**Six-axis welding robot arm, 20 kg**

**Who needs it**
- Job shops that weld frames and brackets in small batches. The same arm handles parts between welding jobs.
- Their wire feeder rides on the arm's elbow.

**Performance**
- 20 kg at the tool face, with its centre of mass up to 80 mm ahead of the face and 80 mm off its axis. Another 20 kg on the elbow.
- Reach of 1,710 mm from the base axis to the wrist centre.
- Work 1,200 mm behind the base axis, at a table height of 500 mm, without turning the base.
- Speed: at least 160°/s on the three main axes, 350°/s in wrist roll and bend, 500°/s in twist.
- Travel: at least ±150° at the base, ±160° roll, ±120° bend, ±300° twist.
- Repeatability within ±0.1 mm.

**Must fit**
- Floor plates with four M16 weld studs, 50 mm high, on a 300 mm square.
- Tools to ISO 9409-1-50-4-M6.
- Gaps in fixtures: the last 400 mm behind the wrist centre no more than 200 mm wide.
- Customers' hoists: under 350 kg.
- The existing control cabinet: three-phase 200 V, motors of 5,500 W in total.

**Surroundings and service**
- Indoors, with weld spatter and grinding dust.
- Leads can be replaced with the robot still on its studs.
- The axes' positions must not be lost while the cabinet is off, even during service.

**Business**
- 400 a year.
- Works cost aim: 15,000 USD without the cabinet.
- Made by a general machine builder. It cannot grind gear teeth, and there is no budget for hard moulds or dies.

## Design

**What the two loads ask of each joint**

The shoulder is worst off with the arm stretched out level. The tool alone gives 196 N × 1.72 m = 337 N m there, and the elbow load about 196 N × 1.0 m = 196 N m. With the links' own weight I estimate 1,255 N m at the shoulder (J2) and 410 N m at the elbow (J3), still to be tested.

At the wrist, the tool's centre of mass can lie 195 mm ahead of the wrist centre and 80 mm aside. That is 196 N × 0.211 m = 41 N m in bend and roll, and 196 N × 0.08 m = 16 N m in twist. The wrist's own parts add a few newton metres to bend.

**Reaching forward, and over the back**

The shoulder stands 185 ahead of the base axis and 525 up. The lower arm is 760 long. The wrist centre lies 750 ahead of the elbow and 150 above it, which is 765 in a straight line. So 185 + 760 + 765 gives the 1,710.

To work low behind the base, the elbow has to pass through straight and bend the other way. A parallel link would keep the elbow's motor down on the turret and lighten the arm, but it has a dead centre exactly there. I therefore put the J3 motor on the elbow and accept its weight. The elbow can then fold 80° and open 180° from a right angle with the lower arm.

A fork round the elbow would be stiffer than an arm on one side, but the rear of the elbow, which carries the motor for wrist roll (J4), must swing past the lower arm. I hold the elbow on the right only. The motor hood reaches 68 from the middle plane, and the arm's inner face lies about 105 out.

**Turning the base with the leads inside**

A motor under the base, in line with the axis, would be simplest, but it fills the place where the leads should pass. Leads outside would need a reel and would catch spatter. I choose a hollow cycloidal reducer with the motor 106 off its axis. A 22-tooth pinion and an 84-tooth gear bring the ratio to 36.75 × 84/22 = 140. A steel tube with a 54 bore takes all 14 leads.

The shop can't grind teeth, so this spur pair stays as hobbed and hardened. It sits ahead of the reducer, which divides its play by 36.75. The teeth have 0.2 mm of play at a radius of 84, which becomes 0.11 mm at full reach when the axis reverses.

**Motors for shoulder and elbow**

Both joints have a motor in line with a solid cycloidal reducer, its input gear straight on the motor shaft. At 85% efficiency:

- J2: 11.5 N m × 156 × 0.85 = 1,525 N m, against 1,255.
- J3: 3.82 N m × 161 × 0.85 = 523 N m, against 410.

Friction carries the torque across the bolted faces, and a dowel only sets the angle. Fifteen M12 at 48 kN on a 144 circle hold 15 × 48 × 0.15 × 0.072 = 7.8 kN m at J2, where the peak is 3.2. The six at J3, on an 88 circle, hold 1.9 kN m against 1.5.

**A wrist that passes a 200 mm gap**

A motor on the wrist's bend axis would make the wrist too wide. Nested shafts from motors behind the elbow would keep it slim, but they need more ground gears, which the shop would have to buy. I lay the J5 and J6 motors across the forearm. The 400 W motor starts 56 from the middle and is 125 long, so it ends 69 out on the other side, inside cheeks at 72. Covers 18 high make the forearm 180 wide.

One belt drives the J5 reducer. The other drives a pair of bought, ground mitre gears ahead of the J6 reducer, so that their play is divided by 50. No lead has to cross the bend or the twist. The price is that bending J5 also turns J6 a little, which the controller must correct.

J4 has its motor above the forearm's axis, with a belt down to a hollow strain wave reducer. The wrist's four leads go through that.

J5's motor could give 1.27 × 75 × 0.7 = 67 N m, but its reducer is rated for 51. J4 gives 67, and J6 is limited to 21.

**Castings without hard tooling**

At 400 a year, sand moulds suit both the volume and the tooling budget. They also give closed grease rooms and cable boxes that a weldment would need many seams for. They ask for draft, and I leave 3 mm of stock on the main machined faces.

The base is cast iron and the turret ductile iron, since weight there costs the motors little. From the shoulder outward the main castings are A356. Iron in the same shapes would weigh about 2.7 times as much, and J2 has only 270 N m of rated torque to spare. The foundry heat treats the four load-bearing aluminium castings to T6 before they are machined.

Flat covers and clamps are laser-cut steel sheet, bent where needed. Shafts, tubes and pulleys are turned. Motors, reducers, belts, bearings and seals are bought. To hold the cost aim, J4 and J5 share one motor type, and one motor pulley serves four places.

**Leads that twist instead of bending**

Clamps on both sides of J1 leave 495 of lead to twist by 170°, and J4 has 510 for 180°: about 350° a metre in each. Nylon bushes line the tubes' mouths. Between turret, lower arm and elbow the leads run in two slit conduits of 48.

Couplings in the turret's cable box and behind the elbow cover divide the harness into three looms. The plugs pass every hole, and the rubber inserts are split, so a loom should come out with the robot on its studs. A battery in the base keeps the axes' positions while the cabinet is off. Its board has two inlets: the fresh pack goes in before the old one is pulled.

**Building it**

The J1 reducer joins turret and base on the bench. That pedestal goes onto the studs, where base, washer and nut take up 44 of the 50. The J1 motor, the J2 drive and the lower arm follow. The elbow comes complete with its J3 and J4 drives, then the forearm with its wrist. Leads, grease, zero setting with pins and the covers come last.

**Check against the brief**

- Payload: J2 at 82%, J3 at 78% and J5 at about 86% of rated torque by estimate. To be tested.
- Reach: met, 1,710 forward and 1,340 behind.
- Work behind the base: within travel. With the wrist centre 1,200 behind and 500 up, the lower arm leans back 66° of its 100° and the elbow opens 128° of its 180°. The wire feeder then hangs upside down about 620 behind the base axis, with its rails at 490, below the table's top. The buyer must still say whether the table can leave room for it. To be tested with the feeder on.
- Speed: met by the gearing at up to 5,000 rpm, with 195, 190 and 180°/s on the main axes, 400 in roll and bend, 600 in twist. Full torque and top speed don't come together. For J2 with the loaded arm stretched out it isn't shown: 1,255 N m at 160°/s takes 3.5 kW at the joint and 4.1 kW from the motor at 85% efficiency, to be checked against its 1.8 kW motor's short-time curve.
- Travel: met, ±170° base, ±180° roll, ±140° bend, ±360° twist.
- Repeatability: to be tested.
- Studs and tool face: met, with four holes for M16 on a 300 square, and four M6 on a 50 circle with a 63 spigot and a 31.5 recess.
- Forearm width: met, 180.
- Mass: about 315 kg by estimate, against the 350 allowed. To be weighed.
- Supply: met, 200 V and 1.5 + 1.8 + 1.2 + 0.4 + 0.4 + 0.2 kW = 5,500 W.
- Lead replacement, spatter and grinding dust: to be tested.
- Kept positions: missed when a loom is replaced. Its encoders then lose the battery, and those axes must be set again with the pins. Otherwise to be tested. Before release, all six motors need encoders that count their turns without a battery; I still have to check that the existing cabinet can read them, that they fit across the forearm and under the motor hood, and what they cost. The model still has the encoders that need the battery.
- Cost: not costed. Castings and drives must be quoted before release. Sand moulds, hobbed gears and shared wrist parts serve it.

Weak spots that stay open: J2's peak is held to 3,200 N m, because by estimate that already tilts the J1 reducer's bearing with 3,800 of its 3,920 N m. That moment must be worked out from the weighed links, and the peak lowered if it comes out higher. The J1 gears' play shows on reversal, and takes 0.11 of the 0.2 mm that ±0.1 allows; if the arm fails on repeatability, a bought, ground pair with less play must replace them. J4 has no hard stop, so its leads rely on the controller's limit. It needs a stop that still allows ±180°, which isn't in the model yet.

design.py (build123d, millimetres) builds the pieces and their assembly, and ends with product, the parts list, where each made piece names the folder of its shop programs. Its other words: bodies: what moves as one, the first standing still; joins: how the copies of a body hold; joints: a tree, each at 0 in the pose drawn; couples: gears, screws, belts and cables; cables: drawn only; order: each copy with the way it comes from, and how far; show: about six seconds of the product at work; stands: false if it is held, hung or bolted down; mounted: what a wall, door or bench holds; carries: the load of its use; yearly: how many are made in a year; spec: the ratings, loads, sizes and flows of such a product; drives: what moves each axis; tools: tool points with their payload. Part 1 of 4:

FILE: design.py
"""Six-axis welding and handling arm: 20 kg at the flange and 20 kg on the elbow, 1,710 mm reach."""

import math
from bisect import bisect
from collections import defaultdict
from functools import cache
from itertools import accumulate, pairwise
from typing import NamedTuple

from build123d import *


# ---------------------------------------------------------------- Axes and pose
SHOULDER_X, SHOULDER_Z = 185, 525
ARM_LENGTH, ELBOW_OFFSET, FOREARM_LENGTH, FLANGE_REACH = 760, 150, 750, 115
ARM_LEAN, FOREARM_RISE = 38, 32
WRIST_BEND = 90 + FOREARM_RISE

# Each link has its own frame: x forward, y to the robot's left, z up when the arm stands upright.
BASE = TURRET = Location()
ARM = Pos(SHOULDER_X, 0, SHOULDER_Z) * Rot(0, -ARM_LEAN, 0)
ELBOW = ARM * Pos(0, 0, ARM_LENGTH) * Rot(0, ARM_LEAN - FOREARM_RISE, 0)
FOREARM = ELBOW * Pos(FOREARM_LENGTH, 0, ELBOW_OFFSET)
WRIST = FOREARM * Rot(0, WRIST_BEND - 90, 0)

UP, DOWN, LEFT, RIGHT, FRONT, BACK = (0, 0, 1), (0, 0, -1), (0, 1, 0), (0, -1, 0), (1, 0, 0), (-1, 0, 0)
STOCK, DRAFT, LEAD_IN = 3, 1.5, 0.5
FIT, PLAY, PRESS, LIGHT_PRESS, SLIDE = 0.03, 0.1, 0.015, 0.01, 0.02  # on the diameter
SLOT_RUN = 1  # how much longer a dowel's slot is than wide
PITCH = {3: 0.5, 4: 0.7, 5: 0.8, 6: 1, 8: 1.25, 10: 1.5, 12: 1.75, 16: 2}
TAP_DRILL = {3: 2.5, 4: 3.3, 5: 4.2, 6: 5, 8: 6.8, 10: 8.5, 12: 10.2, 16: 14}
CLEARANCE = {3: 3.4, 4: 4.5, 5: 5.5, 6: 6.6, 8: 9, 10: 11, 12: 13.5, 16: 18}
CAP_HEAD = {3: (5.5, 2.5), 4: (7, 3), 5: (8.5, 4), 6: (10, 5), 8: (13, 6), 10: (16, 8), 12: (18, 10), 16: (24, 14)}  # across, key
KEYWAY = {10: (3, 1.4), 14: (5, 2.3), 16: (5, 2.3), 22: (6, 2.8)}  # DIN 6885: width, depth in the hub


def facing(normal, x=0, y=0, z=0):
    return Plane((x, y, z), x_dir=LEFT if abs(normal[0]) == 1 else FRONT, z_dir=normal)


def polar(radius, degrees):
    return radius * math.cos(math.radians(degrees)), radius * math.sin(math.radians(degrees))


def circle_of(d, count, start=0, spread=(0,)):
    """Points on a bolt circle; with spread, a group of them at each place."""
    return [polar(d / 2, start + 360 * k / count + s) for k in range(count) for s in spread]


def corners(u, v):
    return [(u, v), (-u, v), (-u, -v), (u, -v)]


class Turned(NamedTuple):
    """A round piece along z: where it starts, and its steps outside and inside as (diameter, where the step ends)."""
    start: float
    outer: list
    inner: list = []

    @property
    def end(self):
        return self.outer[-1][1]

    def side(self, steps, way):
        """One side's corners (r, z), with a lead-in chamfer on each outside corner. way: 1 outside, -1 inside."""
        line, radii = [], [-way * math.inf, *(d / 2 for d, _ in steps), -way * math.inf]
        for k, (z0, z1) in enumerate(pairwise([self.start, *(z for _, z in steps)])):
            r = radii[k + 1]
            before, after = (r > 0 and way * (r - other) > 3 * LEAD_IN for other in (radii[k], radii[k + 2]))
            line += [(r - way * LEAD_IN, z0), (r, z0 + LEAD_IN)] if before else [(r, z0)]
            line += [(r, z1 - LEAD_IN), (r - way * LEAD_IN, z1)] if after else [(r, z1)]
        return line

    def profile(self):
        return self.side(self.outer, 1) + self.side(self.inner or [(0, self.end)], -1)[::-1]


class Screws(NamedTuple):
    """A set of screws: the face that is tapped for them, their places on it, and the grip between that face and their heads.

    dowel: the place and diameter of the pin that clocks the two pieces
    """
    face: Plane
    points: list
    m: int
    length: int
    grip: float
    standard: str = "ISO4762"
    dowel: tuple = ()

    @property
    def thread_depth(self):
        return math.ceil(self.length - self.grip + 2 * PITCH[self.m])

    def heads(self):
        return [self.face.location * Pos(u, v, self.grip) for u, v in self.points]

    def moved(self, by):
        return self._replace(face=Plane(by * self.face.location))

    def seen_from(self, place):
        return self.moved(place.inverse())


# ---------------------------------------------------------------- Bought drives, to catalogue sizes
class Motor(NamedTuple):
    """A housed servo motor wound for 5,000 rpm, with the short shouldered shaft that robot makers order.

    Its flange face is at z = 0 and its shaft looks toward +z; ends: where stator, brake and encoder end behind it.
    """
    name: str
    side: int
    flange: int
    pilot: int
    pilot_length: float
    bolts: int
    m: int
    shaft: int
    shoulder: float
    reach: float
    ends: tuple
    socket: int
    torque: tuple
    grams: tuple

    def screws(self, place, length):
        face = Plane(place * facing(DOWN).location)
        return Screws(face, circle_of(self.bolts, 4, 45), self.m, length, self.flange)

    @property
    def small(self):
        """A small motor has its plugs on the encoder's cap, where a finger reaches them from behind."""
        return self.side < 100

    def sockets(self):
        """The middles of the power plug and of the encoder plug, on the +y side."""
        if self.small:
            return [(x, self.side / 3 + self.socket / 2, -self.ends[1] - 12) for x in (-8, 8)]
        return [(0, self.side / 2 + self.socket / 2, -share * self.ends[1]) for share in (0.42, 0.62)]

    @property
    def plug(self):
        return (13, self.socket + 2, 14) if self.small else (self.side / 4, self.socket, 0.17 * self.ends[1])

    @property
    def end_thread(self):
        return 8 if self.shaft > 20 else 5


SERVO = "AC servo motor 200 V {} kW, {} flange, with 24 V brake and absolute encoder"
SEALED_SERVO = SERVO + ", shaft sealed against grease"  # the shafts of J1, J2 and J3 stand in the grease rooms
LARGE_MOTOR = Motor(SEALED_SERVO.format(1.8, 130), 130, 12, 110, 6, 145, 8, 22, 10, 37, (98, 132, 166), 20, (11.5, 28.7), (6200, 2300, 1700, 400))
ELBOW_MOTOR = Motor(SEALED_SERVO.format(1.2, 100), 100, 10, 95, 6, 115, 8, 16, 10, 35, (84, 114, 146), 18, (3.82, 11.5), (2900, 1050, 900, 300))
SMALL_MOTOR = Motor(SERVO.format(0.4, 60), 60, 6, 50, 3, 70, 5, 14, 12, 24, (72, 102, 125), 16, (1.27, 3.8), (900, 350, 400, 150))
TURRET_MOTOR = LARGE_MOTOR._replace(name=SEALED_SERVO.format(1.5, 130), ends=(82, 116, 158), torque=(7.16, 21.5), grams=(4500, 1600, 1700, 400))
TWIST_MOTOR = SMALL_MOTOR._replace(name=SERVO.format(0.2, 60), ends=(60, 85, 108), torque=(0.64, 1.91), grams=(650, 250, 350, 150))


class Reducer(NamedTuple):
    """A reducer unit with its own output bearing and seal: output face at z = 0, motor toward +z."""
    name: str
    case: Turned
    output: Turned
    drive: Turned
    ratio: float
    grams: tuple
    spurs: tuple = ()  # first stage of a cycloidal unit: count, radius, diameter, from, to


CORD, GLAND = 2, 1.5  # every O-ring, and the depth of its groove or recess


def with_groove(d, at, end):
    """A pilot with the groove for an O-ring."""
    return [(d - FIT, at - 1.35), (d - 2 * GLAND, at + 1.35), (d - FIT, end)]


J1_REDUCER = Reducer("cycloidal reducer, hollow, size 120C, ratio 36.75",
                     Turned(7, [(204, 22), (250, 44), *with_groove(204, 51, 60)], [(176.2, 24), (186.2, 50), (176.2, 60)]),
                     Turned(0, [(176 - FIT, 24.1), (186, 49.9), (176, 62)], [(73, 62)]),
                     Turned(52, [(72.8, 63), (84, 74), (108, 84), (76 - PLAY, 88)], [(64, 88)]), 36.75, (6200, 12500, 780), (3, 65.2, 46, 64, 72))
J2_REDUCER = Reducer("cycloidal reducer, size 160N, ratio 156",
                     Turned(6, [(202, 26), (238, 56), *with_groove(202, 64, 84)], [(168.2, 22), (184.2, 70), (168.2, 84)]),
                     Turned(0, [(168 - FIT, 22.1), (184, 69.9), (168, 90)], [(22.2, 90)]),
                     Turned(84, [(22, 108), (36, 138)], [(14, 96), (9, 110), (22, 138)]), 156, (5600, 16200, 200), (3, 43.2, 64, 92, 102))
J3_REDUCER = Reducer("cycloidal reducer, size 60N, ratio 161",
                     Turned(6, [(150, 18), (183, 36), *with_groove(150, 44, 60)], [(120.2, 20), (136.2, 50), (120.2, 60)]),
                     Turned(0, [(120 - FIT, 20.1), (136, 49.9), (120, 64)], [(18.2, 64)]),
                     Turned(58, [(18, 75), (28, 104)], [(10, 66), (5.5, 78), (16, 104)]), 161, (2900, 6000, 120), (2, 35.2, 52, 66, 74))
J4_REDUCER = Reducer("strain wave reducer, hollow, size 32, ratio 50",
                     Turned(20, [(122 - FIT, 32), (142, 54), (118, 66)], [(104.2, 26), (112.2, 40), (104.2, 50.1), (45.2, 66)]),
                     Turned(0, [(104 - FIT, 26.1), (112, 39.9), (104, 50)], [(45.2, 14), (70.2, 40), (45.2, 50)]),
                     Turned(8, [(45, 14.1), (70, 39.9), (45, 68), (45 - FIT, 88.5)], [(36, 88.5)]), 50, (1300, 1400, 450))
J5_REDUCER = Reducer("strain wave reducer, input shaft, size 25, ratio 50",
                     Turned(19, [(90 - FIT, 30), (110, 37.5)], [(80.2, 22), (85.2, 28), (80.2, 31.1), (20.2, 37.5)]),
                     Turned(0, [*with_groove(80, 7, 22.1), (85, 27.9), (80, 31)], [(0, 14), (56.2, 27), (20.2, 31)]),
                     Turned(14.1, [(56, 26.9), (20, 39), (14 - FIT, 50)]), 50, (550, 800, 200))
J6_REDUCER = Reducer("strain wave reducer, size 17, ratio 50",
                     Turned(9, [(62, 15), (79, 25), *with_groove(62, 31, 41)], [(58.2, 16), (62.2, 23), (42.2, 41)]),
                     Turned(0, [(58 - FIT, 16.1), (62, 22.9)], [(0, 21.5), (44, 22.9)]),
                     Turned(23.1, [(42, 37.9)], [(14, 26.5), (10, 37.9)]), 50, (330, 280, 70))

# Sealed ball bearings and lip seals: bore, outside, width, grams
BEARINGS = {"6002": (15, 32, 9, 30), "6808": (40, 52, 7, 33), "6814": (70, 90, 10, 140), "6822": (110, 140, 16, 500)}
J1_SEAL, J4_SEAL = (60, 75, 8), (130, 150, 6)
FLOAT = 1  # each bearing is pressed by one ring; the other slides, and in a support bearing has this end room
OUTPUT_RINGS, TUBE_RING, CARTRIDGE_RING = {"J1": 107, "J2": 107, "J3": 59}, 60, 50  # bores of the O-rings that lie on faces
GREASE_M, DRAIN_M = 8, 12
HTD_PITCH, HTD_LINE, HTD_TOOTH, BELT_WIDTH, BELT_BACK = 5, 0.57, 3, 9, 1.7  # 5M belts
HTD_DEPTH, HTD_ROOT, HTD_FLANK, HTD_TIP = 2.16, 1.56, 7, 0.48  # a 5M pulley's groove: depth, root radius, flank angle and tip radius
MOTOR_TEETH, DRIVEN_TEETH, PULLEY_FACE = 24, 36, 9.5
MITRE_MODULE, MITRE_TEETH, MITRE_FACE, MITRE_TOE, MITRE_BACK, MITRE_BORE, MITRE_HUB = 1.5, 20, 6, 12, 28, 10, 20
SPUR_MODULE, PINION_TEETH, CENTRE_TEETH, SPUR_BACKLASH = 2, 22, 84, 0.1  # the flanks stay as hobbed and hardened instead of ground
CONDUIT, PINCH = 48, 2  # and how much its clamps squeeze it
# Each axis' power lead and encoder lead, the feeder's and the lower arm's earth: diameter, and column and row in the bundle
LEADS = {"J1": ((10.5, 2.1, 0), (5, 1.85, -1.2)), "J2": ((12, -2.1, 0), (5, -1.85, -1.2)), "J3": ((9, 0, 0), (5, -1, 0)),
         "J4": ((6, -1, -1), (5, -0.4, 1)), "J5": ((6, 0.35, 1), (5, 1.1, 1)), "J6": ((6, 0, -1), (5, 1, 0))}
FEEDER_LEAD, EARTH_LEAD, LEAD_PITCH = (6, 1, -1), (4, -1.1, 1), 8.5
BUNDLE = [*(lead for pair in LEADS.values() for lead in pair), FEEDER_LEAD, EARTH_LEAD]
WRIST_CELLS = {(joint, which): (column, row) for joint, row in (("J5", 0.4), ("J6", -0.4)) for which, column in enumerate((0.4, -0.4))}

# Mastering: with the arm upright, the forearm level and the wrist straight, a pin slides through a pair of reamed holes at each joint.
ZERO_PIN, J5_ZERO_PIN, J6_ZERO_PIN = 6, 4, 3
J1_ZERO, J2_ZERO, J3_ZERO, J4_ZERO, J5_ZERO, J6_ZERO = polar(178, 225), polar(128.5, 118), polar(100, 233), 86, 51, 43.5  # from each joint's axis


def pulley_d(teeth):
    return round(teeth * HTD_PITCH / math.pi - 2 * HTD_LINE, 2)


# ---------------------------------------------------------------- Base
ANCHOR_SQUARE, FOOT_SIDE, FOOT_RADIUS, FOOT_TOP = 300, 372, 36, 28
UNDERSIDE, BOTTOM_SEAT, DRUM_TOP = 9, 12, 163
DECK_UNDER, DECK_TOP = 44, 66
BOX_BACK, BOX_HALF, BOX_TOP = -318, 120, 135
BATTERY_X, BATTERY_BOX, BATTERY_FLOOR, BATTERY_TOP = -273, (88, 230), 134, 190
# The lug under the turret's skirt meets the stop pin's sleeve at 171 degrees; at full speed the pin bends over in its well and takes up the energy.
J1_STOP, STOP_WELL, STOP_BOSS = facing(UP, -208, 0, 122), (38, 64), (-240, 42, 66)  # the boss: its back, half width and underside
STOP_PIN, STOP_SLEEVE = Turned(-54, [(30 + 2 * PRESS, 0), (34, 3), (28, 43)]), (27.6, 36, 40)
J1_DRAIN = facing(LEFT, 12, 190.5, 52.5)  # the J1 grease goes in over the gears, down through the reducer and out here
DRAIN_WELL, DRAIN_THREAD = (J1_DRAIN.origin.X, 46), 16
DRUM = [(0, UNDERSIDE), (191, UNDERSIDE), (188, DRUM_TOP, 3), (178, DRUM_TOP, 3), (175, 62, 8), (100, 62, 4), (97, DECK_TOP + 7, 2), (0, DECK_TOP + 7)]
ANCHORS, ANCHOR_SEAT = corners(ANCHOR_SQUARE / 2, ANCHOR_SQUARE / 2), FOOT_TOP - 2
ANCHOR_M, ANCHOR_STUD, WELD_COLLAR = 16, 50, (19.5, 6)  # the nuts draw the foot down on studs that are welded to the floor plate
WASHERS, NUTS = {5: (5.3, 10, 1), 6: (6.4, 12, 1.6), 12: (13, 24, 2.5), 16: (17, 30, 3)}, {5: (8, 4.7), 16: (24, 14.8)}  # ISO 7089 and ISO 4032
J1_CARRIER_SCREWS = Screws(facing(DOWN, z=DECK_TOP), circle_of(140, 3, 0, (-22, 0, 22)), 12, 40, DECK_TOP - DECK_UNDER, dowel=(polar(70, 60), 8))
J1_TUBE = Turned(DECK_UNDER - 5, [(88, DECK_UNDER), (60 - FIT, 198)], [(59, DECK_UNDER - 2), (54, 198)])
J1_TUBE_SCREWS = Screws(facing(DOWN, z=DECK_UNDER), circle_of(76, 4, 45), 5, 14, 5)
J1_BUSH = Turned(-13, [(54 + 2 * FIT, 0), (58, 2)], [(51, 2)])  # nylon lines both mouths of each cable tube, and the leads turn freely in it
THIN, THICK, PLATE = 2, 3, 6  # sheet thicknesses
BOTTOM_D, BOTTOM_TONGUE = 296, (-236, 108)
BOTTOM_SCREWS = Screws(facing(DOWN, z=BOTTOM_SEAT), circle_of(278, 6, 30) + [(-226, 44), (-226, -44)], 5, 10, THIN, "ISO7380")
CONNECTOR_FACE, CONNECTOR_PLATE, CONNECTOR_THICK = facing(BACK, BOX_BACK, 0, 74), (216, 114), 5
CONNECTOR_SCREWS = Screws(CONNECTOR_FACE, corners(99, 48) + [(0, 48), (0, -48)], 5, 12, CONNECTOR_THICK)
SOCKET_DEPTH, SOCKETS = 18, [(-24, 70, 55.5, 61), (52, 60, 48, 45)]  # power and encoders: place, flange, square of the screws, barrel
SOCKET_SCREWS = Screws(CONNECTOR_FACE.offset(CONNECTOR_THICK), [(u + du, dv) for u, _, square, _ in SOCKETS for du, dv in corners(square / 2, square / 2)], 4, 8, 4)
EARTH_LUG = (5.3, 12, 1)
EARTH_SCREW = Screws(CONNECTOR_FACE.offset(CONNECTOR_THICK), [(-75, 20)], 5, 12, EARTH_LUG[2])  # a lug outside for the site's earth, one inside under a nut
BASE_EARTH = EARTH_SCREW._replace(face=facing(UP, BATTERY_X + 22, -8, BATTERY_FLOOR), points=[(0, 0)])
LID_SCREWS = Screws(facing(UP, BATTERY_X, 0, BATTERY_TOP), corners(34, 105), 4, 10, THIN, "ISO7380")
BOARD, BOARD_Y, BOARD_RISE = (50, 70, 1.6), 48, 6
BOARD_INLETS, BOARD_OUTLETS = [(-6, -26), (6, -26)], [(-6, 22), (6, 22)]
BOARD_SCREWS = Screws(facing(UP, BATTERY_X, BOARD_Y, BATTERY_FLOOR), corners(16, 30), 3, 14, BOARD_RISE + BOARD[2])
BATTERY, BATTERY_Y = (38, 56, 20), -60
BATTERY_SCREWS = Screws(facing(UP, BATTERY_X, BATTERY_Y, BATTERY_FLOOR), [(0, 35), (0, -35)], 3, 8, 2)
ROUND_PAD, REAR_PAD, SQUARE_PAD, PAD_STUD = (32, 24), (40, 20), (44, 20), (8, 10)
# A clamp on each side of J1 grips the leads, which twist over the 495 between the two.
CLAMP_WIDTH, CLAMP_SPAN, CLAMP_HOLES = 20, 88, [(37, 0), (-37, 0)]
INSERT, INSERT_SQUEEZE, BRACKET = (52, 28), 0.6, (18, 29)  # the bracket: from the clamp to its wall, and down that wall
BRACKET_SCREWS = Screws(facing(LEFT, y=BRACKET[0]), [(u, BRACKET[1] - 8) for u in (-22, 22)], 5, 12, THICK)
BASE_CLAMP = Plane((STOP_BOSS[0] + BRACKET[0], 0, 53), x_dir=RIGHT, z_dir=DOWN).location

# ---------------------------------------------------------------- Turret
SKIRT = [(0, 100), (220, 100), (220, 199, 4), (196, 207), (0, 215)]
SKIRT_UNDER, J1_SEAT, J1_MOTOR_SEAT = 168, DECK_TOP + 44, 186
J1_MOTOR_ANGLE = 170
J1_MOTOR_XY = polar(SPUR_MODULE * (PINION_TEETH + CENTRE_TEETH) / 2, J1_MOTOR_ANGLE)
# Column and shoulder: height, back, front, right, left, fullness (left, right), parting
COLUMN = [(190, -195, 195, -190, 195, 2, 0), (220, -192, 201, -180, 194, 2.1, 0), (260, -165, 219, -140, 186, (2.3, 2.8), 0), (305, -110, 240, -102, 168, (2.7, 4), 0),
          (350, -35, 260, -95, 143, (3.2, 5), 0), (400, 40, 284, -94, 108, (3.8, 7), 0), (450, 56, 306, -94, 70, (4.5, 8), 0), (500, 50, 320, -94, 42, (5, 8), 0),
          (662, 48, 322, -94, 36, (5, 8), 0)]
SHOULDER_RADIUS, TURRET_WALL = 137, 11
J2_FACE, J2_OUTPUT, J2_MOTOR_SEAT = -95, -100, 48
TUB_RADIUS, TUB_RIGHT, TUB_LEFT, TUB_RIM = 210, -95, 125, 20
TUB_SLOPE = 40
TUB_TOP = [(-215, 357), (-70, 357), (-70 + 47 / math.tan(math.radians(TUB_SLOPE)), 404), (42, 404)]
SLOPE_RUN = STOCK / math.tan(math.radians(TUB_SLOPE))
CABLE_BOX = [(-188, 201, 8), (180, 201, 8), (180, 274, 10), (55, 346, 20), (-55, 346, 40), (-188, 313, 10)]
CABLE_BOX_FACE, ROOF_SLOPE = -249, 30
CABLE_WINDOW = [(-158, 224, 10), (150, 224, 10), (150, 258, 10), (52, 315, 10), (30, 288, 10), (-158, 288, 10)]
CONDUIT_FOOT = Pos(90, CABLE_BOX_FACE + THICK + CONDUIT / 2, 326) * Rot(0, ROOF_SLOPE, 0)
EYES = [(-28, -268, 340), (-85, 160, 292)]
J2_PAD = Plane(Pos(180, CABLE_BOX_FACE - STOCK, 236) * Rot(0, 0, -1) * facing(FRONT, y=92).location)  # on the drafted front of the cable box
REAR_SLOPE = math.degrees(math.atan2(CABLE_BOX[4][1] - CABLE_BOX[5][1], CABLE_BOX[4][0] - CABLE_BOX[5][0]))
J2_REAR_PAD = Plane(Pos(CABLE_BOX[5][0], CABLE_BOX_FACE - STOCK, CABLE_BOX[5][1]) * Rot(0, -REAR_SLOPE, 0) * Rot(1, 0, 0) * Pos(29, 102))  # on its drafted roof
J1_CASE_SCREWS = Screws(facing(DOWN, z=J1_SEAT), circle_of(232, 14, 180 - J1_MOTOR_ANGLE + 180 / 14), 10, 40, 22)
J1_MOTOR = TURRET * facing(DOWN, *J1_MOTOR_XY, J1_MOTOR_SEAT).location * Rot(0, 0, 180)
J1_MOTOR_SCREWS = TURRET_MOTOR.screws(J1_MOTOR, 20)
J1_GREASE = facing(UP, 13, 64, J1_MOTOR_SEAT - 2)  # the inlet, under the top cover
J1_PINION = Turned(10, [(34, 19), (SPUR_MODULE * (PINION_TEETH + 2), 38)], [(LARGE_MOTOR.shaft, 38)])
PINION_FLOOR, PINION_DIMPLE = 140, (11, 4)  # the dimple under the head of the pinion's screw: radius and depth
CENTRE_GEAR = Turned(150, [(SPUR_MODULE * (CENTRE_TEETH + 2), 164), (75, 165), (70 + PRESS, 175)], [(76, 155), (63, 175)])
CENTRE_GEAR_SCREWS = Screws(facing(UP, z=CENTRE_GEAR.start), circle_of(94, 6), 5, 16, 8.5)
J2_AXIS = TURRET * facing(LEFT, SHOULDER_X, J2_OUTPUT, SHOULDER_Z).location
J2_CASE_SCREWS = Screws(facing(RIGHT, SHOULDER_X, J2_OUTPUT + 56, SHOULDER_Z), circle_of(220, 24), 8, 45, 30)
J2_MOTOR = TURRET * facing(RIGHT, SHOULDER_X, J2_MOTOR_SEAT, SHOULDER_Z).location * Rot(0, 0, 90)
J2_MOTOR_SCREWS = LARGE_MOTOR.screws(J2_MOTOR, 25)
J2_GREASE = facing(LEFT, SHOULDER_X + 78, J2_MOTOR_SEAT, SHOULDER_Z + 24)
BOX_COVER_SCREWS = Screws(facing(RIGHT, y=CABLE_BOX_FACE), [(-173, 301), (-173, 213), (165, 268), (14, 332)], 6, 14, THICK)
BOX_COVER_BOLTS = Screws(BOX_COVER_SCREWS.face, [(0, 213), (165, 213)], 8, 16, THICK)
SLOPE_FACE = Plane((TUB_TOP[1][0], 0, TUB_TOP[1][1]), x_dir=Vector(FRONT).rotate(Axis.Y, -TUB_SLOPE), z_dir=Vector(UP).rotate(Axis.Y, -TUB_SLOPE))
TUB_EDGES = (TUB_RIGHT + TUB_RIM / 2, TUB_LEFT - TUB_RIM / 2)
TOP_COVER_SCREWS = [Screws(facing(UP, z=TUB_TOP[0][1]), [(-200, 15), *((x, y) for x in (-160, -85) for y in TUB_EDGES)], 5, 10, THIN),
                    Screws(SLOPE_FACE, [(28, y) for y in TUB_EDGES], 5, 10, THIN)]
TURRET_CLAMP = CONDUIT_FOOT * facing(RIGHT, 0, CONDUIT / 2, -52).location
HARNESS_Z = 256  # the leads' height in the cable box
POST_CLAMP = Plane((-INSERT[1] / 2, -100, HARNESS_Z), x_dir=UP, z_dir=FRONT).location
ARM_COUPLING = (56, 40, 30)  # the arm's leads unplug in the cable box
COUPLING_SCREWS = Screws(facing(RIGHT, -72, -196, HARNESS_Z), [(0, 25), (0, -25)], 4, 12, 4)
COLUMN_HOLES = [(126, 362), (117, 341)]
J2_MARK_SCREWS = Screws(facing(RIGHT, SHOULDER_X, J2_FACE, SHOULDER_Z), [polar(128.5, angle) for angle in (35, 40)], 4, 6, 0)

# ---------------------------------------------------------------- Lower arm
ARM_PARTING, ARM_COVER_SEAT, CHANNEL_FLOOR = -118, -220, -169
# Along the arm, back, front, outside, inside, fullness (inside, outside), parting
ARM_ROWS = [(z, x0, x1, y0, y1, (6, n), ARM_PARTING) for z, x0, x1, y0, y1, n in [
    (-101, -101, 101, -144, -102, 7), (15, -102, 100, -150, -102, 7), (70, -108, 89, -186, -103, 6), (125, -114, 77, -222, -105, 6), (165, -117, 72, -225, -106, 6),
    (375, -117, 63, -225, -106, 6), (560, -108, 60, -225, -103, 6), (605, -105, 63, -221, -99, 6), (670, -99, 77, -180, -93, 6), (740, -94, 92, -140, -90, 7), (854, -94, 94, -134, -90, 7)]]
ARM_HUB = [(0, -94), (120, -94), (121, ARM_PARTING), (120.8, -122, 3), (104, -126), (0, -127)]
J2_HUB_FLOOR, J3_HUB_FLOOR, J3_OUTPUT = -124, -115, -88
CHANNEL = [(-72, 20), (52, 45), (21, 150, 150), (21, 615, 150), (52, 742), (-58, 765), (-76, 600, 150), (-76, 150, 150)]
CHANNEL_BED = [(-127, -120), (-127, 88, 20), (-172, 160, 30), (-172, 595, 30), (-118.5, 685, 20), (-118.5, 880), (-60, 880), (-60, -120)]  # y, z
CHANNEL_X, ARM_WINDOWS = -27.5, (290, 460)
ARM_COVER = [(-97, 134, 8), (-76, 134, 6), (-58, 156, 20), (18, 156, 10), (26, 149, 3), (41, 149, 6), (38, 577, 6), (-60, 586, 30), (-78, 591, 10), (-97, 591, 8)]
ARM_COVER_SCREWS = Screws(facing(RIGHT, y=ARM_COVER_SEAT), [(-87, 146), (31, 160), (-87, 377), (31, 377), (-87, 579), (31, 565)], 6, 14, THICK)
J2_HUB_SCREWS = Screws(facing(RIGHT, y=J2_OUTPUT), circle_of(144, 3, 30, (-40, -20, 0, 20, 40)), 12, 45, J2_OUTPUT - J2_HUB_FLOOR + WASHERS[12][2], dowel=(polar(72, 90), 8))
J3_HUB_SCREWS = Screws(facing(RIGHT, 0, J3_OUTPUT, ARM_LENGTH), circle_of(88, 2, 4, (-34, 0, 34)), 12, 45, J3_OUTPUT - J3_HUB_FLOOR + WASHERS[12][2], dowel=(polar(44, 94), 8))
ARM_CLAMPS = [facing(RIGHT, CHANNEL_X, CHANNEL_FLOOR, z).location for z in (200, 550)]
J2_HUB_PLUG, J3_HUB_PLUG = facing(RIGHT, 30, J2_HUB_FLOOR, 33), facing(RIGHT, 0, J3_HUB_FLOOR, ARM_LENGTH - 20)
J3_PAD, J2_STRIKER = facing(FRONT, 56, -168, 542), (76, 275)
J3_REAR_PAD = facing(BACK, -101, -145, 500)  # meets the back of the elbow just past its open end
J3_MARK_SCREWS = Screws(facing(FRONT, 92, -98, ARM_LENGTH + 3), [(0, -6.5), (0, 6.5)], 4, 6, 0)
ARM_EARTH = EARTH_SCREW._replace(face=Plane(ARM_CLAMPS[1]), points=[(35, -21)])

# ---------------------------------------------------------------- Elbow
ELBOW_RADIUS, ELBOW_WALL = 108, 9
ELBOW_ROWS = [(-94, -36, 36, -82, 6, (5, 8), 0), (-70, -74, 78, -83, 12, (5, 8), 0), (-40, -96, 106, -83, 22, (5, 8), 0), (10, -107, 138, -83, 50, (4, 8), 0),
              (50, -107, 170, -83, 76, (3.2, 7), 0), (92, -102, 205, -83, 92, (3, 6), 0), (150, -50, 215, -83, 98, (3, 6), 0), (216, 8, 215, -82, 94, (4, 6), 0)]
J3_FACE, J3_MOTOR_SEAT, SHELF, BLOCK_BACK, COLLAR_SEAT, ELBOW_COVER_SEAT = -84, 26, 208, 120, 252, -183
# Side outlines of the head of the elbow, from its left end through the parting to its right end
ELBOW_BLOCK = {110: [(126, 150, 14), (172, 112, 14), (241, 112, 14), (241, 250, 26), (126, 262, 14)],
               68: [(121, 116, 14), (168, 62, 14), (245, 62, 14), (245, 285, 26), (121, 297, 14)],
               0: [(119, 108, 14), (166, 38, 14), (247, 38, 14), (247, 289, 26), (119, 300, 14)],
               -186: [(123, 118, 14), (178, 51, 14), (243, 51, 14), (238, 288, 22), (123, 293, 14)]}
ELBOW_WINDOW = [(142, 125, 10), (192, 76, 10), (222, 76, 10), (216, 268, 10), (142, 272, 10)]
ELBOW_COVER_THICK = 6
ELBOW_COVER_SCREWS = Screws(facing(RIGHT, y=ELBOW_COVER_SEAT), [(220, 277), (134, 281), (230, 172), (132, 156), (232, 63), (190, 62)], 5, 16, ELBOW_COVER_THICK)
SPOUT, SPOUT_LENGTH = Pos(138, ELBOW_COVER_SEAT, 82) * Rot(0, 50, 0), 104
J3_AXIS = ELBOW * facing(LEFT, y=J3_OUTPUT).location
J3_CASE_SCREWS = Screws(facing(RIGHT, y=J3_OUTPUT + 36), circle_of(167, 16), 8, 35, 18)
J3_MOTOR = ELBOW * facing(RIGHT, y=J3_MOTOR_SEAT).location * Rot(0, 0, 90)
J3_MOTOR_SCREWS = ELBOW_MOTOR.screws(J3_MOTOR, 25)
J3_GREASE = facing(LEFT, -65, J3_MOTOR_SEAT + STOCK + 0.5, 36)
J4_AXIS = ELBOW * facing(FRONT, z=ELBOW_OFFSET).location  # its z is the elbow's x
J4_OUTPUT, J4_CENTRES, FOREARM_ROOT = 232, 97, -428  # belt 345-5M
J4_FACE, ROOT_D, ROOT_PILOT = FOREARM_LENGTH + FOREARM_ROOT, 193, 110
J4_UNIT = ELBOW * facing(BACK, J4_OUTPUT, 0, ELBOW_OFFSET).location
COLLAR = Turned(200, [(147, 238), (148 - PLAY, COLLAR_SEAT), (218, 265), (190, 307)], [(122, 270), (134, 284), (140 - PRESS, 300), (150, 307)])
COLLAR_SCREWS = Screws(facing(FRONT, COLLAR_SEAT, 0, ELBOW_OFFSET), circle_of(204, 6), 6, 25, 13, dowel=(polar(102, 30), 4))
J4_CASE_SCREWS = Screws(facing(BACK, COLLAR.start, 0, ELBOW_OFFSET), circle_of(133, 12), 5, 35, 22)
J4_SHAFT = Turned(J4_OUTPUT - 4, [(109, 282), (110 - SLIDE, 300 + FLOAT), (130, 308), (ROOT_D, J4_FACE), (ROOT_PILOT - PLAY, J4_FACE + 3)],
                  [(104, J4_OUTPUT), (34, 244), (96, J4_FACE + 3)])
J4_SHAFT_SCREWS = Screws(facing(FRONT, J4_OUTPUT, 0, ELBOW_OFFSET), circle_of(82, 8), 6, 25, 12, dowel=(polar(41, 22.5), 4))
J4_TUBE = Turned(124, [(34 - FIT, 244), (56, 248)], [(30, 248)])
J4_TUBE_SCREWS = Screws(facing(FRONT, 244, 0, ELBOW_OFFSET), circle_of(46, 3), 4, 10, 4)
J4_BUSH = Turned(-13, [(30 + 2 * FIT, 0), (34, 2)], [(25, 2)])
J4_PULLEY = Turned(-19.5, [(60, -1.5), (63, 0), (pulley_d(DRIVEN_TEETH), PULLEY_FACE)], [(45, -4.5), (38, PULLEY_FACE)])
J4_PULLEY_AT = ELBOW * facing(BACK, 139, 0, ELBOW_OFFSET).location
J4_PLATE_FACE, J4_PLATE, J4_SLOTS = facing(BACK, BLOCK_BACK - 3, 0, ELBOW_OFFSET + J4_CENTRES), (96, 66), corners(40, 20)
J4_MOTOR = ELBOW * facing(FRONT, J4_PLATE_FACE.origin.X - PLATE, 0, ELBOW_OFFSET + J4_CENTRES).location * Rot(0, 0, 90)
HOOD_WALL, HOOD_HALF, HOOD_FRONT = 4, 55, BLOCK_BACK - 3.5
HOOD = [(HOOD_FRONT + 20, SHELF - 12, 10), (HOOD_FRONT + 20, 301, 10), (-28, 284, 10), (-21, 217, 10), (50, SHELF - 12, 10)]
J2_GROMMET, J3_GROMMET, GROMMET_HOLE = facing(UP, 109, 128, 342), facing(LEFT, 12, 88, 132), 32  # the motors' plugs pass the holes
HOOD_SCREWS = Screws(facing(UP, z=SHELF), [(x, y) for x in (62, 100) for y in (-61, 61)], 4, 14, 6)
FEEDER_SOCKET, AIR_PLUG = facing(FRONT, 238, -148, 250), facing(FRONT, 239, -110, 254)
FEEDER_TOP, FEEDER_RAILS, FEEDER_HALF = 303, (160, 220), 55  # two rails with four M8 take the wire feeder or another load of 20 kg
FEEDER_HOLES = [(x, y) for x in FEEDER_RAILS for y in (-40, 40)]
# The wrist's leads unplug behind the elbow's cover, and twist over the 510 between their clip there and the gland in the forearm's root.
COUPLING_PLATE, WRIST_COUPLING, CLIP_WALL = (144, 206, 166, 236), (24, 46), 2.5
COUPLING_PLATE_SCREWS = Screws(facing(RIGHT, y=-130), [(151, 190), (151, 214)], 5, 12, THICK)
CLIP_X, CLIP_HEIGHTS = 190, {WRIST_COUPLING[0]: 175, 15: 227}  # by each clip's bore
CLIPS = {bore: COUPLING_PLATE_SCREWS.face.offset(THICK).location * Pos(CLIP_X, z) for bore, z in CLIP_HEIGHTS.items()}

# ---------------------------------------------------------------- Forearm and wrist
ROOT_THICK, TIP_RADII, CHEEK, FORK, FORK_END, SCOOP_END = 12, (66, 57), 72, 50, -140, -200
FOREARM_SECTIONS = [(-420, 70, 55), (-140, 61, 55), (0, 56.5, 55)]  # along, crown, edge
CHEEK_SEAT, MOTOR_BED = 60, 56
J5_MOTOR_X, J6_MOTOR_X = -249.8, -340  # belts 650-5M and 800-5M
WRIST_PLATE, WRIST_SLOTS = (104, 74), corners(43, 27)
ROOT_SCREWS = Screws(facing(FRONT, FOREARM_ROOT), circle_of(181, 4, 45, (-15, 15)), 6, 25, ROOT_THICK + WASHERS[6][2], dowel=(polar(80, 270), 6))
GLAND_D, GLAND_DEPTH, GLAND_RISE = 64, 16, 18
SIDE_COVER_END, SIDE_COVER_HALF, SIDE_COVER_RIM, SIDE_COVER_DEPTH, SIDE_COVER_WALL = -411, 54, 5, 18, 3.5
PULLEY_RELIEF = (50, 15)  # milled into a cover over each pulley: across, and deep from the sealing face
SIDE_COVER_HOLES = [[(SIDE_COVER_END + 6.5, 0), (tip - 5.5, 0), *((x, z) for x in (-277, -158, -55) for z in (-48, 48))] for tip in TIP_RADII]
SIDES = [facing(RIGHT, y=-CHEEK), facing(LEFT, y=CHEEK)]
SIDE_COVER_SCREWS = [Screws(side, holes, 4, 12, SIDE_COVER_RIM) for side, holes in zip(SIDES, SIDE_COVER_HOLES)]
CHEEK_BORES = [(111, 90), (93, 74)]  # counterbore and pilot, right and left
CHEEK_SCREWS = [Screws(side.offset(CHEEK_SEAT - CHEEK), circle_of(d, 8, 22.5), 4, 14, 7.5) for side, d in zip(SIDES, (100, 83))]
MOTOR_BEDS = [Plane(side.offset(MOTOR_BED - CHEEK).location * Pos(x, 0)) for side, x in zip(SIDES, (J5_MOTOR_X, J6_MOTOR_X))]
WRIST_PLATE_SCREWS = [Screws(bed, WRIST_SLOTS, 5, 16, PLATE + WASHERS[5][2]) for bed in MOTOR_BEDS]
J4_PLATE_SCREWS = Screws(J4_PLATE_FACE, J4_SLOTS, 5, 16, PLATE + WASHERS[5][2])
J5_MOTOR = FOREARM * MOTOR_BEDS[0].location
J6_MOTOR = FOREARM * MOTOR_BEDS[1].location * Rot(0, 0, 180)
MOTOR_PULLEY = Turned(-6.5, [(24, -1.5), (43, 0), (pulley_d(MOTOR_TEETH), PULLEY_FACE)], [(14, 6.5), (21, PULLEY_FACE)])
J5_PULLEY = Turned(-5.5, [(24, -1.5), (62, 0), (pulley_d(DRIVEN_TEETH), PULLEY_FACE)], [(14, 6.5), (21, PULLEY_FACE)])
PULLEY_CAP = Turned(6.5, [(21 - 2 * PLAY, PULLEY_FACE + PLAY), (43, 10.8)])  # holds a pulley on its shaft, and is the belt's outer flange
CAP_FLOOR = 1.6
PULLEY_Z = SMALL_MOTOR.shoulder - MOTOR_PULLEY.start  # from a motor's face to its belt's flange
BELT_Y = MOTOR_BED + PULLEY_Z
J5_OUTPUT, J5_FLOOR, WRIST_HALF, WRIST_NOSE, WRIST_D = -30, 8, 46, -99, 96
J5_UNIT = FOREARM * facing(RIGHT, y=J5_OUTPUT).location
J5_OUTPUT_SCREWS = Screws(facing(LEFT, y=J5_OUTPUT), circle_of(39, 10), 5, 16, J5_FLOOR + WASHERS[5][2], dowel=(polar(32, 270), 4))
J5_AXIS = WRIST * facing(LEFT).location  # its z is the wrist's y
SHIM, END_WASHER = (MITRE_BORE, 18, 0.5), (4.3, 12, 1)  # a shim behind each mitre gear is chosen to set the backlash
JOURNAL = MITRE_BACK + SHIM[2]
CARTRIDGE = Turned(JOURNAL, [(42, 34), (50 - FIT, WRIST_HALF), (68, 53), (44, 59 - FLOAT), (40 - SLIDE, 66)], [(32 + SLIDE, JOURNAL + 9), (27, 57), (32 + SLIDE, 66)])
CARTRIDGE_SCREWS = Screws(facing(LEFT, y=WRIST_HALF), circle_of(61, 6), 4, 14, 7)
SUPPORT_CAP = Turned(53, [(74 - PLAY, CHEEK_SEAT), (92, 67.5)], [(69.5, 58.5), (52 - PRESS, 66), (48, 67.5)])
CROSS_SHAFT = Turned(MITRE_TOE + 0.5, [(MITRE_BORE - FIT, JOURNAL), (15 + LIGHT_PRESS, 66), (19, 68), (14 - FIT, 80)])
J6_AXIS = WRIST * facing(DOWN).location  # its z runs out to the flange
J6_OUTPUT = 101
J6_UNIT = WRIST * facing(UP, z=-J6_OUTPUT).location
J6_HOLDER = Turned(JOURNAL, [(42 - FIT, 52), (61, 59)], [(32 + SLIDE, JOURNAL + 9), (27, 48), (32 + SLIDE, 59)])
HOLDER_SUNK = 3.2
HOLDER_SCREWS = Screws(facing(DOWN, z=-52), circle_of(52, 6), 3, 10, 7 - HOLDER_SUNK)
WAVE_SEAT, WAVE_FACE = J6_OUTPUT - J6_REDUCER.drive.end, J6_OUTPUT - J6_REDUCER.drive.inner[0][1]  # the wave generator is clamped between these
J6_SHAFT = Turned(CROSS_SHAFT.start, [(MITRE_BORE - FIT, JOURNAL), (15 + LIGHT_PRESS, 57), (19, WAVE_SEAT), (MITRE_BORE - FIT, WAVE_FACE - 0.5)])
MITRE_SCREW, WAVE_SCREW = (Screws(face, [(0, 0)], 4, 10, END_WASHER[2] + 0.5, "ISO7380") for face in (facing(DOWN, z=J6_SHAFT.start), facing(UP, z=J6_SHAFT.end)))
KEY, SMALL_KEY = (5, 10, 5), (3, 8, 3)  # DIN 6885 A: width, length, height
CROSS_KEY, MITRE_KEY, WAVE_KEY = facing(FRONT, 4, 0, 74), facing(FRONT, 3.2, 0, 23), facing(FRONT, 3.2, 0, 68.5)
WRIST_GREASE = [facing(UP, 0, 6, 52), facing(BACK, -52, 6)]  # inlet and outlet of the mitre gears' room
J6_CASE_SCREWS = Screws(facing(DOWN, z=25 - J6_OUTPUT), circle_of(71, 6, 30), 4, 20, 10)
# Tool face to ISO 9409-1-50-4-M6: spigot 63 h8, recess 31.5 H7, four M6 and a 6 H7 dowel hole on a 50 circle
TOOL_FLANGE = Turned(J6_OUTPUT - 3, [(66, 100), (92, 110), (63 - FIT, FLANGE_REACH)], [(58, J6_OUTPUT), (12, 109), (31.5, FLANGE_REACH)])
TOOL_CIRCLE = 50
FLANGE_SCREWS = Screws(facing(DOWN, z=-J6_OUTPUT), circle_of(TOOL_CIRCLE, 8, 22.5), 4, 16, 9, dowel=(polar(TOOL_CIRCLE / 2, 90), 4))
MARK_SCREWS = Screws(facing(FRONT, 52, 14, -58), [(-8, 0), (8, 0)], 4, 6, 0)


# ---------------------------------------------------------------- Shapes that the pieces are made from
def outline(points, plane=Plane.XY):
    """A face through corners (u, v) or (u, v, radius)."""
    face = Face(Wire.make_polygon([p[:2] for p in points]))
    for p in points:
        if len(p) > 2 and p[2]:
            face = face.fillet_2d(p[2], [min(face.vertices(), key=lambda v: math.dist((v.X, v.Y), p[:2]))])
    return plane * (face if face.normal_at().Z > 0 else -face)


def oblong(u0, u1, v0, v1, radius=0):
    return [(u0, v0, radius), (u1, v0, radius), (u1, v1, radius), (u0, v1, radius)]


def centred(width, height, radius=0):
    return oblong(-width / 2, width / 2, -height / 2, height / 2, radius)


def inset(points, by):
    """The same corners with every side moved inward."""
    turn = math.copysign(1, sum(a[0] * b[1] - b[0] * a[1] for a, b in pairwise([*points, points[0]])))
    moved = []
    for before, p, after in zip([points[-1], *points], points, [*points[1:], points[0]]):
        n1, n2 = (Vector(a[1] - b[1], b[0] - a[0]).normalized() * turn for a, b in ((before, p), (p, after)))
        shift = (n1 + n2) * (by / (1 + n1.dot(n2)))
        moved.append((p[0] + shift.X, p[1] + shift.Y, p[2] if len(p) > 2 else 0))
    return moved


def prism(points, plane, height, draft=0, edge=0):
    """A prism that narrows by its draft, with its far edge rounded."""
    if draft:
        top = inset(points, height * math.tan(math.radians(draft)))
        solid = Solid.make_loft([outline(points, plane).outer_wire(), outline(top, plane.offset(height)).outer_wire()], ruled=True)
    else:
        solid = Solid.extrude(outline(points, plane), plane.z_dir * height)
    return solid.fillet(edge, solid.faces().sort_by(Axis(plane.origin, plane.z_dir))[-1].edges()) if edge else solid


def spun(profile, plane=Plane.XY):
    """A profile (r, z) turned about the plane's normal."""
    return plane * Solid.revolve(outline(profile, Plane.XZ), 360, Axis.Z)


def rod(d, plane, z0, z1):
    return Solid.make_cylinder(d / 2, z1 - z0, plane.offset(z0))


def across(points, y0, y1):
    """A side outline (x, z) drawn from y0 to y1."""
    return prism(points, facing(RIGHT, y=y1), y1 - y0)


def section(x, y0, y1, z0, z1, n, mid, slope):
    """The outline across X at x: y0 to y1 wide at height mid, z0 to z1 high. n: 2 an ellipse, 6 nearly square. Both halves lean in by slope, the draft."""
    y, half, edges = (y0 + y1) / 2, (y1 - y0) / 2, []
    for high, power in zip((z1 - mid, z0 - mid), n):
        lean = min(slope * abs(high), 0.6 * half)
        turns = [k * math.pi / 400 for k in range(401)]
        rise = [abs(math.sin(t)) ** (2 / power) if 0 < k < 400 else 0 for k, t in enumerate(turns)]
        fine = [Vector(x, y + (half - lean * r) * math.copysign(abs(math.cos(t)) ** (2 / power), math.cos(t)), mid + high * r) for t, r in zip(turns, rise)]
        run = [0, *accumulate((b - a).length for a, b in pairwise(fine))]
        spots = [(bisect(run, s := run[-1] * k / 16) - 1, s) for k in range(1, 16)]
        points = [fine[0], *(fine[i] + (fine[i + 1] - fine[i]) * ((s - run[i]) / (run[i + 1] - run[i])) for i, s in spots), fine[-1]]
        ways = [Vector(0, -lean, way * high).normalized() * (run[-1] / 16) for way in (1, -1)]
        edges.append(Edge.make_spline(points, ways, parameters=list(range(17)), scale=False))
    return Wire(edges)


def barrel_end(row, depth):
    """Rows that close an end as a barrel about the pull, which narrows at its tip for draft."""
    x, y0, y1, z0, z1, n, mid = row
    y, rows = (y0 + y1) / 2, []
    for f in (0.12, 0.2, 0.3, 0.4, 0.5, 0.6, 0.7, 0.8, 0.87, 0.93, 0.97, 0.99, 1):
        fz = 1 - (1 - f) ** 4 * 1.3
        rows.append((x + depth * (1 - math.sqrt(1 - f * f)), y + (y0 - y) * f, y + (y1 - y) * f, mid + (z0 - mid) * fz, mid + (z1 - mid) * fz, n, mid))
    return rows


def even(rows, count=32):
    """Rows at even steps, on curves that pass through the given ones and never overshoot them."""
    flat = [(*r[:5], *(r[5] if isinstance(r[5], tuple) else (r[5], r[5])), r[6]) for r in rows]
    steps = [math.hypot(b[0] - a[0], max(abs(v - u) for u, v in zip(a[1:5], b[1:5]))) for a, b in pairwise(flat)]
    rates = [[(v - u) / h for u, v in zip(a, b)] for a, b, h in zip(flat, flat[1:], steps)]
    slopes = [rates[0], *([2 * p * q / (p + q) if p * q > 0 else 0 for p, q in zip(a, b)] for a, b in pairwise(rates)), rates[-1]]
    out = []
    for i in range(count):
        s, k = i * sum(steps) / (count - 1), 0
        while k < len(steps) - 1 and s > steps[k]:
            s, k = s - steps[k], k + 1
        t, h = s / steps[k], steps[k]
        r = [(1 + 2 * t) * (1 - t) ** 2 * a + t * (1 - t) ** 2 * h * p + t * t * (3 - 2 * t) * b + t * t * (t - 1) * h * q for a, b, p, q in zip(flat[k], flat[k + 1], slopes[k], slopes[k + 1])]
        out.append((*r[:5], (r[5], r[6]), r[7]))
    return out


def flowing(rows, wall=0, start=0, end=0, count=32):
    """A smooth body along z through rows (z, x0, x1, y0, y1, fullness, parting), drafted along y. start, end: radii of barrel ends. With wall: the room inside."""
    if wall:
        near = [(rows[max(k - 1, 0)], rows[min(k + 1, len(rows) - 1)]) for k in range(len(rows))]
        rows = [(r[0], *(r[i] + wall * math.hypot(1, (b[i] - a[i]) / (b[0] - a[0])) * (1 if i % 2 else -1) for i in range(1, 5)), *r[5:]) for r, (a, b) in zip(rows, near)]
    rows = even((barrel_end(rows[0], start) if start else rows[:1]) + rows[1:-1] + (barrel_end(rows[-1], -end)[::-1] if end else rows[-1:]), count)
    near = [(rows[max(k - 1, 0)], rows[min(k + 1, len(rows) - 1)]) for k in range(len(rows))]
    steep = [min(math.hypot(1, max(abs(b[1] - a[1]), abs(b[2] - a[2])) / (b[0] - a[0])), 4) for a, b in near]
    along_z = Plane((0, 0, 0), x_dir=UP, z_dir=LEFT)
    return Solid.make_loft([along_z * section(*r, math.tan(math.radians(DRAFT)) * s) for r, s in zip(rows, steep)])

def gear_outline(teeth, plane):
    """Involute spur teeth, 20 degrees, with a tooth on the x axis."""
    pitch = SPUR_MODULE * teeth / 2
    base, root, tip = pitch * math.cos(math.radians(20)), pitch - 1.25 * SPUR_MODULE, pitch + SPUR_MODULE
    radii = [max(base, root) + (tip - max(base, root)) * k / 4 for k in range(5)]
    flank = [(r, half_tooth(SPUR_MODULE, teeth, r, SPUR_BACKLASH)) for r in radii]
    edges = []
    for k in range(teeth):
        at, rise, fall = 360 * k / teeth, *([polar(r, 360 * k / teeth + way * half) for r, half in flank[::-way]] for way in (-1, 1))
        feet = [polar(root, at + turn) for turn in (flank[0][1], 180 / teeth, 360 / teeth - flank[0][1])]
        edges += [Edge.make_spline(rise), Edge.make_three_point_arc(rise[-1], polar(tip, at), fall[0]), Edge.make_spline(fall), Edge.make_three_point_arc(*feet)]
        if base > root:
            edges += [Edge.make_line(fall[-1], feet[0]), Edge.make_line(polar(root, at - flank[0][1]), rise[0])]
    return plane * Face(Wire(edges))


def half_tooth(module, teeth, radius, backlash):
    """Half of an involute tooth's thickness at that radius, in degrees."""
    involute = lambda angle: math.tan(angle) - angle
    base = module * teeth / 2 * math.cos(math.radians(20))
    return math.degrees((math.pi / 2 - backlash / module) / teeth + involute(math.radians(20)) - involute(math.acos(min(base / radius, 1))))


# ---------------------------------------------------------------- Machined features
# Each one cuts the part being built, and notes itself for that part's machine programs.
class Feature(NamedTuple):
    kind: str
    name: str
    plane: Plane
    sizes: dict


FEATURES = []


def machined(kind, name, plane, solids, **sizes):
    FEATURES.append(Feature(kind, name, plane, sizes))
    add(solids, mode=Mode.SUBTRACT)


def faced(name, plane, u0, u1, v0, v1, stock=STOCK + 1, cutter=63, along="u"):
    """A flat that a face mill crosses from side to side."""
    machined("face", name, plane, prism(oblong(u0, u1, v0, v1), plane, stock), box=(u0, u1, v0, v1), stock=stock, cutter=cutter, along=along)


def pocketed(name, plane, width, height, radius, stock=STOCK + 1, clear=None):
    """A sunk flat with round corners; clear: width and height of an opening that is there already."""
    machined("pocket", name, plane, prism(centred(width, height, radius), plane, stock), size=(width, height), radius=radius, stock=stock, clear=clear)


def bored(name, plane, steps, cored=0, above=STOCK + 1, fit=(), cutter=20):
    """Steps (diameter, depth below the plane), from wide to narrow. Those in fit are seats, with a lead-in. cored: the cast hole, or one for each step."""
    profile, top = [(0, above)], above
    for d, depth in steps:
        profile += [(d / 2 + LEAD_IN, top), (d / 2, top - LEAD_IN)] if d in fit and top <= 0 else [(d / 2, top)]
        profile.append((d / 2, top := -depth))
    machined("bore", name, plane, spun([*profile, (0, top)], plane), steps=steps, cored=cored, above=above, fit=fit, cutter=cutter)


def led_in(name, plane, d):
    """The lead-in of a seat that is bored from its far side."""
    machined("edge", name, plane, spun([(0, 0), (d / 2 + LEAD_IN, 0), (d / 2, -LEAD_IN), (0, -LEAD_IN)], plane), d=d)


def drilled(name, plane, points, d, depth, counterbore=None, reamed=False):
    """Through holes; counterbore: diameter and depth."""
    wide, sunk = counterbore or (d, 0)
    hole = spun([(0, 0), (wide / 2, 0), *([(wide / 2, -sunk), (d / 2, -sunk)] if sunk else []), (d / 2, -depth), (0, -depth)])
    machined("drill", name, plane, [plane.location * Pos(*p) * hole for p in points], points=points, d=d, depth=depth, counterbore=counterbore, reamed=reamed)


def spotted(name, plane, points, d, stock):
    """Spot faces for screw heads."""
    machined("spot", name, plane, [rod(d, Plane(plane.location * Pos(*p)), 0, stock) for p in points], points=points, d=d, stock=stock)


def threaded(name, plane, points, m, depth, through=False):
    """Tapped holes: blind ones are drilled two pitches deeper and end in the drill's point."""
    r, floor = TAP_DRILL[m] / 2, depth + 2 * PITCH[m]
    below = [(0, -depth)] if through else [(r, -depth), (r, -floor), (0, -floor - r * math.tan(math.radians(20)))]
    hole = spun([(0, 0), (m / 2, 0), (m / 2, -depth), *below])
    machined("tap", name, plane, [plane.location * Pos(*p) * hole for p in points], points=points, m=m, depth=depth, through=through)


def dowel_hole(plane, point, d):
    """Reamed a little deeper than the pin reaches, drilled 2 further, and ending in the drill's point."""
    r, depth = d / 2 - 0.1, 1.5 * d + 1
    return spun([(0, 0), (d / 2, 0), (d / 2, -depth), (r, -depth), (r, -depth - 2), (0, -depth - 2 - r * math.tan(math.radians(20)))], Plane(plane.location * Pos(*point)))


def dowelled(plane, point, d, name="dowel hole"):
    machined("dowel", name, plane, dowel_hole(plane, point, d), point=point, d=d, depth=1.5 * d + 1)


def slotted(plane, point, d):
    """The slot for a dowel's free end. It points at the joint's pilot, so that the pilot centres the piece and the pin only clocks it."""
    radial = Plane(plane.location * Rot(0, 0, math.degrees(math.atan2(point[1], point[0]))))
    radius, size, depth = math.hypot(*point), (d + SLIDE + SLOT_RUN, d + SLIDE), 1.5 * d + 1
    with BuildSketch(mode=Mode.PRIVATE) as slot:
        with Locations((radius, 0)):
            SlotOverall(*size)
    machined("slot", "dowel slot", radial, radial * Solid.extrude(slot.face(), Vector(0, 0, -depth)), radius=radius, size=size, depth=depth)


def tapped(name, screws, through=0):
    threaded(name, screws.face, screws.points, screws.m, through or screws.thread_depth, bool(through))
    if screws.dowel:
        dowelled(screws.face, *screws.dowel)


def flipped(plane, points):
    """The same places, seen from behind."""
    return Plane(plane.location * Rot(180, 0, 0)), [(u, -v) for u, v in points]


def cleared(name, screws, sunk=0, beyond=0, backward=False):
    """The holes that a set of screws passes through; sunk: how deep their heads lie; backward: drilled from the joint's face."""
    counterbore = (CAP_HEAD[screws.m][0] + 1, sunk) if sunk else None
    start = flipped(screws.face, screws.points) if backward else (screws.face.offset(screws.grip + sunk), screws.points)
    drilled(name, *start, CLEARANCE[screws.m], screws.grip + sunk + beyond, counterbore)
    if screws.dowel:
        plane, (point,) = flipped(screws.face, screws.dowel[:1])
        slotted(plane, point, screws.dowel[1])


def keyway(bore, z0, z1):
    width, depth = KEYWAY[bore]
    add(prism(oblong(0, bore / 2 + depth, -width / 2, width / 2), facing(UP, z=z0), z1 - z0), mode=Mode.SUBTRACT)


def groove_side(teeth):
    """One side of a 5M groove on the x axis: the rim, the flank's two ends and the floor; then the centres of the tip's and the root's arcs."""
    rim, along, out = pulley_d(teeth) / 2, Vector(polar(1, HTD_FLANK)), Vector(polar(1, 90 + HTD_FLANK))
    root = Vector(rim - HTD_DEPTH + HTD_ROOT, 0)
    start = root + out * (HTD_ROOT + HTD_TIP)
    tip = start + along * (math.sqrt(start.dot(along) ** 2 - start.length ** 2 + (rim - HTD_TIP + FIT) ** 2) - start.dot(along))
    return [tip + tip.normalized() * HTD_TIP, tip - out * HTD_TIP, root + out * HTD_ROOT, root - Vector(HTD_ROOT, 0)], tip, root


def grooved(teeth):
    """The flared, round-tipped grooves of a 5M pulley."""
    (rim, upper, lower, floor), _, _ = groove_side(teeth)
    with BuildSketch(mode=Mode.PRIVATE) as groove:
        with BuildLine():
            Polyline((rim.X + 1, 0), (rim.X + 1, rim.Y), rim)
            RadiusArc(rim, upper, HTD_TIP)
            Line(upper, lower)
            RadiusArc(lower, floor, -HTD_ROOT)
            mirror(about=Plane.XZ)
        make_face()
    cutter = Solid.extrude(groove.face(), Vector(0, 0, PULLEY_FACE))
    machined("teeth", "belt teeth", facing(UP, z=PULLEY_FACE), [Rot(0, 0, 360 * k / teeth) * cutter for k in range(teeth)], teeth=teeth)


def clamp_screws(place):
    return Screws(Plane(place), CLAMP_HOLES, 5, 10, THIN)


def clip_screw(bore):
    """The screw through a P-clip's tab, as the clip sees it."""
    return Screws(Plane.XY, [(-bore / 2 - 10, 0)], 5, 10, THIN)


# ---------------------------------------------------------------- Castings: the outside, the room that the cores leave, and the machining
@cache
def base_outside():
    parting = facing(UP, z=UNDERSIDE)
    below, foot = facing(DOWN, z=UNDERSIDE), centred(FOOT_SIDE, FOOT_SIDE, FOOT_RADIUS)
    recess = spun([(0, 0), (BOTTOM_D / 2 + 3, 0), (BOTTOM_D / 2 + 4, 20), (0, 20)], below) + prism(oblong(-220, -100, -60, 60), below, 20, -3)
    with BuildPart() as base:
        add(spun(DRUM))
        add(prism(foot, parting, FOOT_TOP - UNDERSIDE, 3, edge=4))
        add(prism(foot, below, UNDERSIDE + STOCK, 3) - recess)
        add(prism(oblong(BOX_BACK - 8, -120, -BOX_HALF, BOX_HALF, 10), parting, BOX_TOP + 2 - UNDERSIDE, DRAFT, edge=6) - rod(366, Plane.XY, 50, 200))
        add(prism(centred(*BATTERY_BOX, 12), facing(UP, BATTERY_X, 0, 125), BATTERY_TOP + STOCK - 125, 1))
        add(spun([(0, 60), (10.5, 60), (8, DRUM_TOP + 1), (0, DRUM_TOP + 1)], facing(UP, *J1_ZERO)))
        add(prism(centred(68, 208, 20), facing(DOWN, BATTERY_X, 0, BATTERY_TOP + 4), BATTERY_TOP + 2 - BATTERY_FLOOR, 2), mode=Mode.SUBTRACT)
    return base.part


@cache
def base_room():
    back, half, under = STOP_BOSS
    with BuildPart() as room:
        add(spun([(0, -25), (128, -25), (130, UNDERSIDE), (128, DECK_UNDER - STOCK, 8), (27, DECK_UNDER - STOCK), (26, 95), (0, 95)]))
        add(prism(oblong(-216, -100, -34, 34, 10), facing(UP, z=-20), 68))
        add(prism(oblong(-216, -188, -34, 34, 10), facing(UP, z=40), under - 40))
        add(prism(oblong(BOX_BACK + 14, -196, -107, 107, 12), facing(UP, z=20), 103, edge=8))
        add(prism(oblong(back, -180, -half, half, 6), facing(UP, z=under), BOX_TOP - under), mode=Mode.SUBTRACT)
        add(prism(centred(176, 74, 10), CONNECTOR_FACE.offset(-20), 30))
        add(prism(oblong(BOX_BACK - 45, BOX_BACK - STOCK, -BOX_HALF - 4, BOX_HALF + 4), facing(UP, z=UNDERSIDE), BOX_TOP + 4 - UNDERSIDE))
    return room.part
